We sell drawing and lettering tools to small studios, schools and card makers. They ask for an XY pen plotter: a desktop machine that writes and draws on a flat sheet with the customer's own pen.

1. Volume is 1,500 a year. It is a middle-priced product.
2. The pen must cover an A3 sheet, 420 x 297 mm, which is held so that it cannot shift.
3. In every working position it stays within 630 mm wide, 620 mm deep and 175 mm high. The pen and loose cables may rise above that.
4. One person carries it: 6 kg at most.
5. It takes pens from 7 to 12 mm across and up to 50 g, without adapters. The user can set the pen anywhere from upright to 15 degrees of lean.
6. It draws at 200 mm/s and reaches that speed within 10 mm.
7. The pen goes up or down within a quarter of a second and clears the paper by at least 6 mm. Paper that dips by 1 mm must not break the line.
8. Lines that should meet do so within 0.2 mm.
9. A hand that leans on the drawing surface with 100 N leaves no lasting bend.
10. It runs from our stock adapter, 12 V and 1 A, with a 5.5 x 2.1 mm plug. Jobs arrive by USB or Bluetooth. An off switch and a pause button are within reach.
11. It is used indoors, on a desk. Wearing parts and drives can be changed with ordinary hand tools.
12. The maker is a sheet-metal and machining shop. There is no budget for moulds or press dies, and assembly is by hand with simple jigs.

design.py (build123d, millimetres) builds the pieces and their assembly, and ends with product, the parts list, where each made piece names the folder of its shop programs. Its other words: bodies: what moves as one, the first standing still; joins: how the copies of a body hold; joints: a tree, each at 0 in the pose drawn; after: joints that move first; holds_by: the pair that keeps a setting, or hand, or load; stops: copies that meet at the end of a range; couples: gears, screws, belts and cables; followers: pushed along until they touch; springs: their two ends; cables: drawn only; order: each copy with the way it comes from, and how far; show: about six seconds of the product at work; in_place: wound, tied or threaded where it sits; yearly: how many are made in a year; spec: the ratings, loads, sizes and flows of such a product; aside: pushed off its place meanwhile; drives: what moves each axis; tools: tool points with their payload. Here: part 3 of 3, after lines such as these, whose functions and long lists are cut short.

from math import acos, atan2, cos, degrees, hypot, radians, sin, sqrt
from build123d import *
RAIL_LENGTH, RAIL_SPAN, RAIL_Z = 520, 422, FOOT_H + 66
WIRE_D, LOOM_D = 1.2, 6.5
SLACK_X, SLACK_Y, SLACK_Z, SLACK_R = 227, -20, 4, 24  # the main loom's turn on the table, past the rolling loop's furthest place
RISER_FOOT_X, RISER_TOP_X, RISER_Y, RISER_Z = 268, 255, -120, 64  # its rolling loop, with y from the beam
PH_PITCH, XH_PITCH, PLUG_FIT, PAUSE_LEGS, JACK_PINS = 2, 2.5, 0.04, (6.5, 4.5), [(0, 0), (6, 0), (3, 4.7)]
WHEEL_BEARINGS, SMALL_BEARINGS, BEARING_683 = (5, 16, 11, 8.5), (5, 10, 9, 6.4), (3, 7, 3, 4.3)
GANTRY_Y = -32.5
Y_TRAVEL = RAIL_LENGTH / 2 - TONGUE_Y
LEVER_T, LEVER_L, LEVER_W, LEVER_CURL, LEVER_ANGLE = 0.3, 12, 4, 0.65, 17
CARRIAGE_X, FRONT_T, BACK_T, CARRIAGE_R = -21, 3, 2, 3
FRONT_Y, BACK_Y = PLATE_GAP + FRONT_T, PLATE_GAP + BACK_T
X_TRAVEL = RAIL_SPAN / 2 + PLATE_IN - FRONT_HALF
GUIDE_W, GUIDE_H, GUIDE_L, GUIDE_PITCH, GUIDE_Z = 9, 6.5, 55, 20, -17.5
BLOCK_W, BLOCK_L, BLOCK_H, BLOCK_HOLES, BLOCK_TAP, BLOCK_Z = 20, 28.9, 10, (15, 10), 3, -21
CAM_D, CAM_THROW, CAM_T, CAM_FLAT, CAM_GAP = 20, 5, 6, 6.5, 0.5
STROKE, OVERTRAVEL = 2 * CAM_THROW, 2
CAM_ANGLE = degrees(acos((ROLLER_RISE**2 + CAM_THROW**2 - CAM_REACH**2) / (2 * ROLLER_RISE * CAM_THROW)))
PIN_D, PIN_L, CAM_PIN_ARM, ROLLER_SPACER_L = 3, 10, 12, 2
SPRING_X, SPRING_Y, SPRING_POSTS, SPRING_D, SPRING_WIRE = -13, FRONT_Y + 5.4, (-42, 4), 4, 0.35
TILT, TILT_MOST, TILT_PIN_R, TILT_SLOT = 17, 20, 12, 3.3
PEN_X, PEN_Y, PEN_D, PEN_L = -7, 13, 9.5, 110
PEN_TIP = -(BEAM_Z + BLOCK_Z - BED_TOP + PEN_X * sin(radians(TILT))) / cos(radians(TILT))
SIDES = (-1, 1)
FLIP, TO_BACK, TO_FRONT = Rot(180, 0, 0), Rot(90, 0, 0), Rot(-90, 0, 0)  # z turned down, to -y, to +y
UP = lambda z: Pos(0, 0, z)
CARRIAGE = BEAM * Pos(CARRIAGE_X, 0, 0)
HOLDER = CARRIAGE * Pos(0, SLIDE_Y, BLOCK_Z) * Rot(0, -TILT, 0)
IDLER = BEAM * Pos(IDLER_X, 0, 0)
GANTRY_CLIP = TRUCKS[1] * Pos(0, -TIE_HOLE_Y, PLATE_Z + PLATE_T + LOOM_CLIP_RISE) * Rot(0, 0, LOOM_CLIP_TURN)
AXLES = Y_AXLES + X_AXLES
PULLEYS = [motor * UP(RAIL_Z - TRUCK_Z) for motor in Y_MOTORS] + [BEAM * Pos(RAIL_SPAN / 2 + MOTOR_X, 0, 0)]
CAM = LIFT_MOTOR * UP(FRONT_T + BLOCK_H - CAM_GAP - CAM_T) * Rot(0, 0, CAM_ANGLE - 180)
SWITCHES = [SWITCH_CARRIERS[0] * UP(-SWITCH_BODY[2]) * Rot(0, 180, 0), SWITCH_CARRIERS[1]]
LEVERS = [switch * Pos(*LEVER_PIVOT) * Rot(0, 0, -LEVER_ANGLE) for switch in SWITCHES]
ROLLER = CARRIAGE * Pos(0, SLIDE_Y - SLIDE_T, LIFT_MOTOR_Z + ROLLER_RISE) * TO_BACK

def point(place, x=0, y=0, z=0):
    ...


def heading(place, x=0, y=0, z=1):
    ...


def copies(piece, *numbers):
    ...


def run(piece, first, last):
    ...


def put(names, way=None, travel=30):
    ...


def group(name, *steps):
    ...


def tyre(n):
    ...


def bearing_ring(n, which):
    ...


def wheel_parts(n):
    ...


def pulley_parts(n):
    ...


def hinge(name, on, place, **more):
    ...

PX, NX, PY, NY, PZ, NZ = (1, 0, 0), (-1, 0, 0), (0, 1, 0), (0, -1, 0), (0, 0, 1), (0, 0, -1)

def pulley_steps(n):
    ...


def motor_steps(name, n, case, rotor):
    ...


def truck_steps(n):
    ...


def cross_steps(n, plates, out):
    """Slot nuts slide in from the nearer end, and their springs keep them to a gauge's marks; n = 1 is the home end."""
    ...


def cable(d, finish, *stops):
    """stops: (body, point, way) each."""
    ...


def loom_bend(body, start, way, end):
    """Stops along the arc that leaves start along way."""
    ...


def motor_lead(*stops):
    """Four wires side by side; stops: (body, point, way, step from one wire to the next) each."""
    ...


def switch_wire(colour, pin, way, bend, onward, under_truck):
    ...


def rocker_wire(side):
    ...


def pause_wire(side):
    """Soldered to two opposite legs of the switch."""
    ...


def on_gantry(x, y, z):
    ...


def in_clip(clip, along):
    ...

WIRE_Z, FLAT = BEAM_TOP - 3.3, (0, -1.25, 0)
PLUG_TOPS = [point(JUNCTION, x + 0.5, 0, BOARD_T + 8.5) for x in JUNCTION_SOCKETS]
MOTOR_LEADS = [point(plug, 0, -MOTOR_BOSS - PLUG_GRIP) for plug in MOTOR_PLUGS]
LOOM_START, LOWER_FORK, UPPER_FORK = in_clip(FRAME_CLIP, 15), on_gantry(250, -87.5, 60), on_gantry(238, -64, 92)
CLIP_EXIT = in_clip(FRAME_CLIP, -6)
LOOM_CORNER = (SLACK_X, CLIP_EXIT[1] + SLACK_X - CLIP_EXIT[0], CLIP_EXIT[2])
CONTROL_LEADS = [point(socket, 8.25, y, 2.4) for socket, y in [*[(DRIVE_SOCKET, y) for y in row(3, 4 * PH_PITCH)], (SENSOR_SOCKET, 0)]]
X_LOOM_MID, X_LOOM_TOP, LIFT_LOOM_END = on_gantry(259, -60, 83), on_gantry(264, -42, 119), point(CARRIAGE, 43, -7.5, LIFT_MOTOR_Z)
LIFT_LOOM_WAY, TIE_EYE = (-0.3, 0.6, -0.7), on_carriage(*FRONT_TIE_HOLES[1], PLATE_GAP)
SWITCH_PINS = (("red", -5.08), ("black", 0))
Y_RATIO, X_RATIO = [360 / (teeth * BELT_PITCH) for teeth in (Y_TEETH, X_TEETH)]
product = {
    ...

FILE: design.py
    "bodies": {
        "frame": ["Bed-1"],
        "gantry": [
            "Beam-1", "Motor beam plate-1", "Idler beam plate-1", "Idler plate-1", "Short motor-1", "X belt-1", "Board carrier-1", "Junction board-1",
            "Idler inner ring-1", "Idler spacer-1", "Idler axle-1", "Idler nut-1", "Loom clip-2", "Clip spacer-1", "Long clip screw-1",
            *[name for piece in ("Truck plate", "Y motor", "Y belt loop", "Home switch", "Switch carrier", "Tension screw", "Tension nut", "Idler shim", "Retainer", "Screw M3x10") for name in run(piece, 1, 2)],
            *[name for piece in ("Motor plug", "Junction socket", "Junction plug") for name in run(piece, 1, 3)],
            *[name for piece in ("Spacer", "Eccentric", "Axle", "Long axle", "Switch screw", "Carrier screw", "Beam screw", "Motor pillar", "Pillar screw") for name in run(piece, 1, 4)],
            *[name for piece in ("Black screw", "Washer", "Wheel inner ring", "Shim", "Axle nut", "Thumb nut") for name in run(piece, 1, 8)],
            *run("Tie screw", 1, 12), *run("Slot nut M5", 9, 12), *run("Slot nut M3", 7, 8)],
        "carriage": [
            "Front plate-1", "Back plate-1", "Short motor-2", "Motor plug-4", "Guide rail-1", "Screw M3x10-3", "Nut M3-2", "Pen spring-1", "Cam pin-1",
            *run("Tie screw", 13, 16), *run("Black screw", 9, 10), *run("Guide screw", 1, 3), *run("X belt end", 1, 2), *run("Belt tie", 1, 4), *run("Small inner ring", 1, 4),
            *run("Shim", 9, 16), *run("Spacer", 5, 10), *run("Eccentric", 5, 6), *run("Washer", 9, 12), *run("Carriage axle", 1, 4), *run("Lock nut", 1, 4)],
        "slide": [
            "Pen slide-1", "Guide block-1", "Roller spacer-1", "Roller inner ring-1", "Roller screw-1", "Screw M3x10-4", "Nut M3-3", "Pivot-1", "Tilt washer-1", "Tilt screw-1",
            *run("Block screw", 1, 4), *run("Stop washer", 1, 2), *run("Stop screw", 1, 2)],
        "holder": ["Pen cradle-1", "Tilt pin-1", "Pen hook-1", "Thumb screw-1", "Pen-1", *run("Hook screw", 1, 2)],
        "Y pulley 1": ["Y rotor-1", *pulley_parts(1)],
        "Y pulley 2": ["Y rotor-2", *pulley_parts(2)],
        "X pulley": ["Short rotor-1", *pulley_parts(3)],
        "idler": ["Idler-1"],
        "lift cam": ["Short rotor-2", "Cam-1", "Cam screw-1"],
        "roller": ["Roller-1"],
        "X home lever": ["Switch lever-1"],
        "Y home lever": ["Switch lever-2"],
        **{f"wheel {n}": [tyre(n), bearing_ring(n, "outer")] for n in range(1, 13)},
    },
    "joins": [
        ["Tilt pin-1", "Pen cradle-1", "press"], ["Cam pin-1", "Front plate-1", "press"], ["Pivot-1", "Pen slide-1", "press"],
        *[[name, "Bed-1", "glue"] for name in run("Bed rib", 1, 3)],  # in a jig that places them from the bed's holes
        *[[name, "Bed-1", "glue"] for name in run("Grip strip", 1, 2)],
        *[[f"Foot-{n}", f"Cross member-{(n + 1) // 2}", "glue"] for n in range(1, 5)],
        ["Power switch-1", "Bed-1", "snap"],
        *[[name, "Beam-1", "snap"] for name in run("Retainer", 1, 2)],
        *[[name, "Controller board-1", "solder"] for name in ("Supply jack-1", "Drive socket-1", "Sensor socket-1", "Rocker socket-1")],
        ["Pause switch-1", "Pause board-1", "solder"],
        *[[name, "Junction board-1", "solder"] for name in run("Junction socket", 1, 3)],
        # The plugs hold by their friction locks and pull out by hand
        *[[f"{job} plug-1", f"{job} socket-1", "press"] for job in ("Drive", "Sensor", "Rocker")],
        *[[f"Junction plug-{n}", f"Junction socket-{n}", "press"] for n in (1, 2, 3)],
        *[[f"Motor plug-{n}", motor, "press"] for n, motor in enumerate(run("Y motor", 1, 2) + run("Short motor", 1, 2), 1)],
        *[[f"Belt tie-{n}", f"X belt end-{(n + 1) // 2}", "tie"] for n in range(1, 5)],
        *[[f"X belt end-{n}", "Front plate-1", "tie"] for n in (1, 2)],
    ],
    "joints": [
        # The ends of Y and X lie beyond the sheet, so the pen is lifted to go there; it is lifted too for setting its tilt.
        {"name": "Y", "type": "slide", "on": "frame", "moves": "gantry", "at": on_gantry(0, 0, RAIL_Z), "axis": PY, "range": [-Y_TRAVEL - GANTRY_Y, Y_TRAVEL - GANTRY_Y], "after": {"lift cam": 100}},
        {"name": "X", "type": "slide", "on": "gantry", "moves": "carriage", "at": point(CARRIAGE), "axis": PX, "range": [-X_TRAVEL - CARRIAGE_X, X_TRAVEL - CARRIAGE_X], "after": {"lift cam": 100}},
        {"name": "Z", "type": "slide", "on": "carriage", "moves": "slide", "at": point(CARRIAGE, 0, FRONT_Y + 4.6, BLOCK_Z), "axis": PZ, "range": [-OVERTRAVEL, STROKE - OVERTRAVEL]},
        hinge("lift cam", "carriage", CAM * UP(CAM_T / 2) * FLIP, range=[CAM_ANGLE - 180, CAM_ANGLE]),
        {"name": "pen tilt", "type": "hinge", "on": "slide", "moves": "holder", "at": point(HOLDER), "axis": PY, "range": [TILT - TILT_MOST, TILT],
         "after": {"lift cam": 100}, "holds_by": ["Pen cradle-1", "Pen slide-1"]},
        hinge("Y pulley 1", "gantry", PULLEYS[0]), hinge("Y pulley 2", "gantry", PULLEYS[1]), hinge("X pulley", "gantry", PULLEYS[2]), hinge("idler", "gantry", IDLER),
        hinge("roller", "slide", ROLLER * UP(ROLLER_SPACER_L + BEARING_683[2] / 2)),
        *[hinge(f"{axis} home lever", "gantry", lever, range=[0, LEVER_ANGLE]) for axis, lever in zip("XY", LEVERS)],
        *[hinge(f"wheel {n}", "gantry" if n <= 8 else "carriage", axle) for n, axle in enumerate(AXLES, 1)],
    ],
    "stops": [
        {"joint": "Y", "at": -Y_TRAVEL - GANTRY_Y, "between": ["Truck plate-2", "Home end plate-1"]},
        {"joint": "Y", "at": Y_TRAVEL - GANTRY_Y, "between": ["Truck plate-2", "End plate-3"]},
        {"joint": "X", "at": -X_TRAVEL - CARRIAGE_X, "between": ["Front plate-1", "Idler beam plate-1"]},
        {"joint": "X", "at": X_TRAVEL - CARRIAGE_X, "between": ["Front plate-1", "Motor beam plate-1"]},
        # At power-on the lift motor runs the cam's flat against its pin, and counts its steps from there.
        {"joint": "lift cam", "at": CAM_ANGLE - 180, "between": ["Cam-1", "Cam pin-1"]},
        {"joint": "pen tilt", "at": TILT - TILT_MOST, "between": ["Tilt pin-1", "Pen slide-1"]},
        {"joint": "pen tilt", "at": TILT, "between": ["Tilt pin-1", "Pen slide-1"]},
    ],
    # Each Y belt is one open length, clamped at the rail's ends, and is listed as its still part and its bight
    # The X belt is one open length, tied to the carriage, and is listed as a loop and two ends
    "couples": [
        *[{"follows": f"Y pulley {n}", "drive": "Y", "ratio": -side * Y_RATIO, "between": [f"Y belt-{n}", f"Pulley-{n}"], "belt": f"Y belt loop-{n}"} for n, side in enumerate(SIDES, 1)],
        {"follows": "X pulley", "drive": "X", "ratio": -X_RATIO, "between": ["X belt end-2", "Beam pulley-1"], "belt": "X belt-1"},
        {"follows": "idler", "drive": "X pulley", "between": ["Beam pulley-1", "Idler-1"], "belt": "X belt-1"},
        *[{"follows": f"wheel {n}", "drive": "Y" if n <= 8 else "X", "between": [tyre(n), f"Side rail-{(n + 3) // 4}" if n <= 8 else "Beam-1"], "friction": True} for n in range(1, 13)],
    ],
    "followers": [
        {"joint": "Z", "between": ["Roller-1", "Cam-1"], "toward": -1},
        {"joint": "X home lever", "between": ["Switch lever-1", "Front plate-1"], "toward": -1},
        {"joint": "Y home lever", "between": ["Switch lever-2", "Home end plate-1"], "toward": -1},
    ],
    "springs": [{
        "copy": "Pen spring-1", "from": ["carriage", point(CARRIAGE, SPRING_X, SPRING_Y, SPRING_POSTS[0] + 1.5)],
        "to": ["slide", point(CARRIAGE, SPRING_X, SPRING_Y, SPRING_POSTS[1] - 1.5)]}],
    # Peak is the holding torque at the set current, and rated 0.7 of it: Y 2 x 0.086 N m on a pitch radius of 5.09, X 0.097 N m on 6.37.
    "drives": [
        {"joint": "Y", "by": ["Y motor-2", "Y rotor-2"], "rated": 23, "peak": 33, "speed": 200},  # both Y motors, named by one
        {"joint": "X", "by": ["Short motor-1", "Short rotor-1"], "rated": 10.5, "peak": 15, "speed": 200},
        {"joint": "lift cam", "by": ["Short motor-2", "Short rotor-2"], "rated": 0.036, "peak": 0.052, "speed": 1080},
    ],
    "tools": [{"on": "Pen cradle-1", "at": point(HOLDER, PEN_X, PEN_Y, PEN_TIP), "payload_kg": 0.05}],
    # Supply: 12 V, 1 A from the outside adapter, by the jack, a 1.5 A fuse and the rocker, to the three drivers; plotting draws 0.9 A.
    #         3.3 V, 0.3 A from the controller's step-down converter, to the ESP32 and the USB bridge.
    # Y motors: driver A2, 0.4 A rms a phase each, by the main loom to the junction board; from there by the beam's groove and by the X branch.
    # X motor: driver A1, 0.75 A, by the main loom and the X branch. Lift motor: driver A3, 0.4 A, by the main loom and the free arch.
    # The main loom is clipped to the cross member and to the motor beam plate, and is 570 long from the first clip to its fork.
    # Its spare length lies loose on the table, below the Y motor's path, and rises to the gantry in a loop outside the rail, 100 ahead of that motor.
    # Toward the far end that loop rolls along the outer leg; toward home it draws the turn on the table after it.
    # The arch is 338 long, for the 311 to the carriage's far end; its slack stands up, clear of wet ink
    # Home switches: filtered inputs IO34 and IO35, two wires each in the main loom. Pause button: IO32, by two wires in the rocker's plug.
    "cables": [
        cable(
            LOOM_D, "black plastic", ("frame", LOOM_START, PX), *loom_bend("frame", CLIP_EXIT, PX, LOOM_CORNER),
            *loom_bend("frame", (SLACK_X, SLACK_Y, SLACK_Z), PY, (SLACK_X + 2 * SLACK_R, SLACK_Y, SLACK_Z)),
            *loom_bend("gantry", on_gantry(RISER_FOOT_X, RISER_Y, SLACK_Z), NY, on_gantry(RISER_TOP_X, RISER_Y, RISER_Z)), ("gantry", LOWER_FORK, (-0.2, 1, -0.1))),
        cable(
            LOOM_D, "black plastic", ("gantry", LOWER_FORK, (0.3, 0.2, 1)), ("gantry", UPPER_FORK, (-1, 1, 0.3)),
            *[("gantry", in_clip(GANTRY_CLIP, along), heading(GANTRY_CLIP, -1, 0, 0)) for along in (5, -5)],
            ("gantry", on_gantry(163, -32, 132), (-0.5, -0.7, 1)), ("carriage", on_gantry(30, -70, 214), (-1, 0.4, -0.4)), ("carriage", LIFT_LOOM_END, LIFT_LOOM_WAY)),
        cable(LOOM_D, "black plastic", ("gantry", LOWER_FORK, (0.2, 1, 0.3)), ("gantry", X_LOOM_MID, (0.2, 0.65, 0.8)), ("gantry", X_LOOM_TOP, (0.05, 0.3, 1))),
        *[wire for x, y, z in CONTROL_LEADS for wire in motor_lead(
            ("frame", (x, y, z), PX, (0, PH_PITCH, 0)), ("frame", (x + 14, (y + LOOM_START[1]) / 2, z - 3), (22, LOOM_START[1] - y, -3), (1.1, 1.1, 0)), ("frame", LOOM_START, PX, (0, 1.2, 0)))],
        *motor_lead(
            ("gantry", PLUG_TOPS[0], PZ, (0, -XH_PITCH, 0)), ("gantry", on_gantry(212.5, 0, 127.5), NX, (0, -2, 0)), ("gantry", on_gantry(205.5, 0, 119), (-0.25, 0, -1), (0, -1.4, 0)),
            ("gantry", on_gantry(203.3, 0, 109.5), (-0.25, 0, -1), FLAT), ("gantry", on_gantry(197.5, 0, WIRE_Z), NX, FLAT), ("gantry", on_gantry(-208, 0, WIRE_Z), NX, FLAT),
            ("gantry", on_gantry(-216.5, 0, 113), (-0.3, 0, 1), FLAT), ("gantry", on_gantry(-229, -17, 139), (-0.6, -0.8, 0), (0.9, -0.7, 0.6)),
            ("gantry", on_gantry(-249, -43, 94), (-0.2, -0.2, -1), (0.9, -0.9, 0)), ("gantry", on_gantry(-257, -45, 46), (-0.2, 0.1, -1), (-0.2, -1.25, 0)), ("gantry", MOTOR_LEADS[0], PY, (-PH_PITCH, 0, 0))),
        *motor_lead(
            ("gantry", UPPER_FORK, (-0.1, 0.5, 1), (-1.25, 0, 0)), ("gantry", on_gantry(235, -43, 121), (-0.1, 0.7, 0.7), (-1.3, 0, 0)),
            ("gantry", on_gantry(227, -12, 136), (-0.25, 1, 0), (-1.2, -0.4, -1)), ("gantry", PLUG_TOPS[1], NZ, (0, -XH_PITCH, 0))),
        *motor_lead(
            ("gantry", PLUG_TOPS[2], PZ, (0, -XH_PITCH, 0)), ("gantry", on_gantry(242, -11, 140), (0.7, -0.7, 0.1), (-0.9, -0.9, -0.3)),
            ("gantry", on_gantry(261, -33, 139), (0.45, -0.8, -0.4), (-1.1, -0.6, 0)), ("gantry", X_LOOM_TOP, (0, -0.2, -1), (-1.25, 0, 0))),
        *motor_lead(("gantry", X_LOOM_TOP, (0, 0.3, 1), (-1.25, 0, 0)), ("gantry", MOTOR_LEADS[2], PY, (-PH_PITCH, 0, 0))),
        *motor_lead(("gantry", X_LOOM_MID, (0, 0.3, -1), (-1.25, 0, 0)), ("gantry", on_gantry(262, -48, 45), (0.05, 0.2, -1), (-1.3, 0, 0)), ("gantry", MOTOR_LEADS[1], PY, (-PH_PITCH, 0, 0))),
        *motor_lead(("carriage", LIFT_LOOM_END, (-0.8, 0.45, -0.3), (0, 0.6, 1.1)), ("carriage", MOTOR_LEADS[3], NX, (0, 0, PH_PITCH))),
        # Lacing cord that ties the arch to the front plate
        cable(1, "black plastic", *[("carriage", point(TIE_EYE, z=z), NY) for z in (FRONT_T, -1)], ("carriage", LIFT_LOOM_END, (0.8, -1, 0.5))),
        *[switch_wire(colour, point(SWITCHES[0], x, 5, -2.9), PX, on_gantry(198, -8 + x / 4, 50 + x / 4), (0.9, -1, -0.2), on_gantry(231, -28 + x / 4, 47 + x / 4)) for colour, x in SWITCH_PINS],
        *[switch_wire(colour, point(SWITCHES[1], x, 5, -2.9), PY, on_gantry(217 + x, -19, 53 + x / 3), (1, 0, -0.5), on_gantry(233, -28, 49 + x / 4)) for colour, x in SWITCH_PINS],
        *map(rocker_wire, SIDES), *map(pause_wire, SIDES),
    ],
    # Set screws, axle nuts and the screws in motors, guide and slide take medium threadlocker. Belts are pulled to 15 N.
    # The beam screws are left snug; with the gantry on and both trucks against the end plates, they are tightened through the trucks' key holes.
    "order": [
        *truck_steps(1), *truck_steps(2),
        cross_steps(1, ["Home end plate-1", "End plate-1"], NY), cross_steps(2, run("End plate", 2, 3), PY),
        group(
            "controller", put("Controller board-1"), put(["Supply jack-1", "Drive socket-1", "Sensor socket-1", "Rocker socket-1"], NZ, 10),
            put(run("Board pillar", 1, 4), PZ, 10), put(run("Bed screw", 12, 15), NZ, 10)),
        group("pause", put("Pause board-1"), put(["Pause switch-1", "Pause cap-1"], PZ, 10), put(run("Board pillar", 5, 6), PZ, 10), put(run("Bed screw", 18, 19), NZ, 10)),
        group(
            "bed", put("Bed-1"), put(run("Bed rib", 1, 3), NZ, 15), put(run("Grip strip", 1, 2), PZ, 10),
            put("@controller", NZ, 20), put(run("Bed screw", 7, 11), PZ, 10), put("Nut M3-1", NZ, 10)),
        put("@end 1"), put("@bed", PY, 30), put(run("Bed screw", 1, 3), PZ, 10),
        # The controls hang outside the cross member, so they wait until the bed lies on it
        put(["Power switch-1", "Rocker-1"], PZ, 25), put("@pause", NZ, 20), put(run("Bed screw", 16, 17), PZ, 10), put("Rocker plug-1", NX, 8),
        put(["Drive plug-1", "Sensor plug-1"], PX, 15),
        put("@rail 1", PY, 20), put("@rail 2", PY, 20), put(run("Rail screw", 1, 4), NY, 20), put("@end 2", PY, 30), put(run("Rail screw", 5, 8), PY, 20), put(run("Bed screw", 4, 6), PZ, 10),
        motor_steps("X motor", 3, "Short motor-1", "Short rotor-1"), motor_steps("lift motor", 4, "Short motor-2", "Short rotor-2"), pulley_steps(3),
        group("cam", put("Cam-1"), put("Cam screw-1", heading(CAM, 0, 1, 0), 8)),
        group(
            "slide", put("Pen slide-1"), put("Pivot-1", NY, 10), put("Roller spacer-1", NY, 5), put(["Roller inner ring-1", "Roller-1"], NY, 5), put("Roller screw-1", NY, 12),
            put("Nut M3-3", NY, 10), put("Screw M3x10-4", NY, 15)),
        group(
            "carriage", put("Front plate-1"), put("Cam pin-1", NY, 12), put(run("Carriage axle", 1, 4), PY, 45), put(run("Spacer", 5, 8), NY, 45), put(run("Shim", 9, 12), NY, 40),
            *[put(wheel_parts(n), NY, 40) for n in range(9, 13)], put(run("Shim", 13, 16), NY, 30), put(run("Spacer", 9, 10) + run("Eccentric", 5, 6), NY, 30),
            put("Back plate-1", NY, 20), put(run("Washer", 9, 12), NY, 15), put(run("Lock nut", 1, 4), NY, 15),
            put("@lift motor", PZ, 30), put(run("Black screw", 9, 10), PY, 15), put("@cam", PY, 25),
            put(["Guide rail-1", "Guide block-1"], PY, 15),
            {**put(run("Guide screw", 1, 2), PY, 20), "aside": {"Guide block-1": [0, 0, GUIDE_PITCH + 2]}}, put("Guide screw-3", PY, 20),
            put("Nut M3-2", PY, 10), put("Screw M3x10-3", PY, 15),
            put("@slide", PY, 20), put(run("Stop washer", 1, 2), PY, 5), put(run("Block screw", 1, 4) + run("Stop screw", 1, 2), PY, 20), put("Pen spring-1", NX, 15)),
        group(
            "idler", put("Idler axle-1"), put("Idler shim-1", PZ, 30), put(["Idler-1", "Idler inner ring-1"], PZ, 30), put("Idler shim-2", PZ, 20), put("Idler spacer-1", PZ, 20),
            put("Idler plate-1", PZ, 15), put("Idler nut-1", PZ, 10), put(run("Tension screw", 1, 2), PZ, 15), put(run("Tension nut", 1, 2), NZ, 10)),
        group("junction", put("Junction board-1"), put(run("Junction socket", 1, 3), PZ, 10)),
        group("X drive", put("@X motor"), put("@pulley 3", NZ, 25)),
        group(
            "gantry", put("Beam-1"), put("@carriage", NX, 300),
            put(copies("Slot nut M5", 9, 10), NX, 70), put(copies("Slot nut M5", 11, 12) + run("Slot nut M3", 7, 8), PX, 70),
            put(["Idler beam plate-1", "Motor beam plate-1"], NZ, 10), put(run("Beam screw", 1, 4), NZ, 15),
            put(run("Motor pillar", 1, 4), PZ, 25), put("@X drive", PZ, 35), put(run("Pillar screw", 1, 4), NZ, 35),
            put("@idler", NX, 30),
            {"put": ["X belt-1"], "in_place": "threaded"}, {"put": run("X belt end", 1, 2), "in_place": "threaded"}, {"put": run("Belt tie", 1, 4), "in_place": "tied"},
            put("Board carrier-1", PZ, 10), put("@junction", PZ, 10), put(run("Screw M3x10", 1, 2), PZ, 15), put(run("Junction plug", 1, 3), PZ, 10), put(run("Retainer", 1, 2), PZ, 10),
            put("Clip spacer-1", PZ, 10), put("Loom clip-2", PZ, 10), put("Long clip screw-1", PZ, 20)),
        put("@gantry", PZ, 70), put(run("Thumb nut", 1, 8), PZ, 20),
        group("holder", put("Pen cradle-1"), put("Tilt pin-1", PY, 15)), put("@holder", PY, 20), put("Tilt washer-1", PY, 10), put("Tilt screw-1", PY, 20),
        put("Pen hook-1", heading(HOLDER, -1, 0, 0), 25), put(run("Hook screw", 1, 2), heading(HOLDER, -1, 0, 0), 12), put("Pen-1", heading(HOLDER), 80), put("Thumb screw-1", PY, 20),
    ],
    "show": [
        {"move": {"lift cam": 110}, "seconds": 0.3},
        {"move": {"X": 135, "Y": -140}, "seconds": 0.9},
        {"move": {"lift cam": 0}, "seconds": 0.3},
        {"move": {"Y": 190}, "seconds": 1.7, "steady": True},
        {"move": {"X": -110}, "seconds": 1.3, "steady": True},
        {"move": {"X": 0, "Y": 0}, "seconds": 1.2, "steady": True},
        {"move": {"lift cam": 110}, "seconds": 0.3},
    ],
    "spec": {"size": [570, 546, 160], "grams": 4500, "volts": 12, "watts": 12, "mates": [["Truck plate-1", "NEMA 17"], ["Motor beam plate-1", "NEMA 17"]]},
}
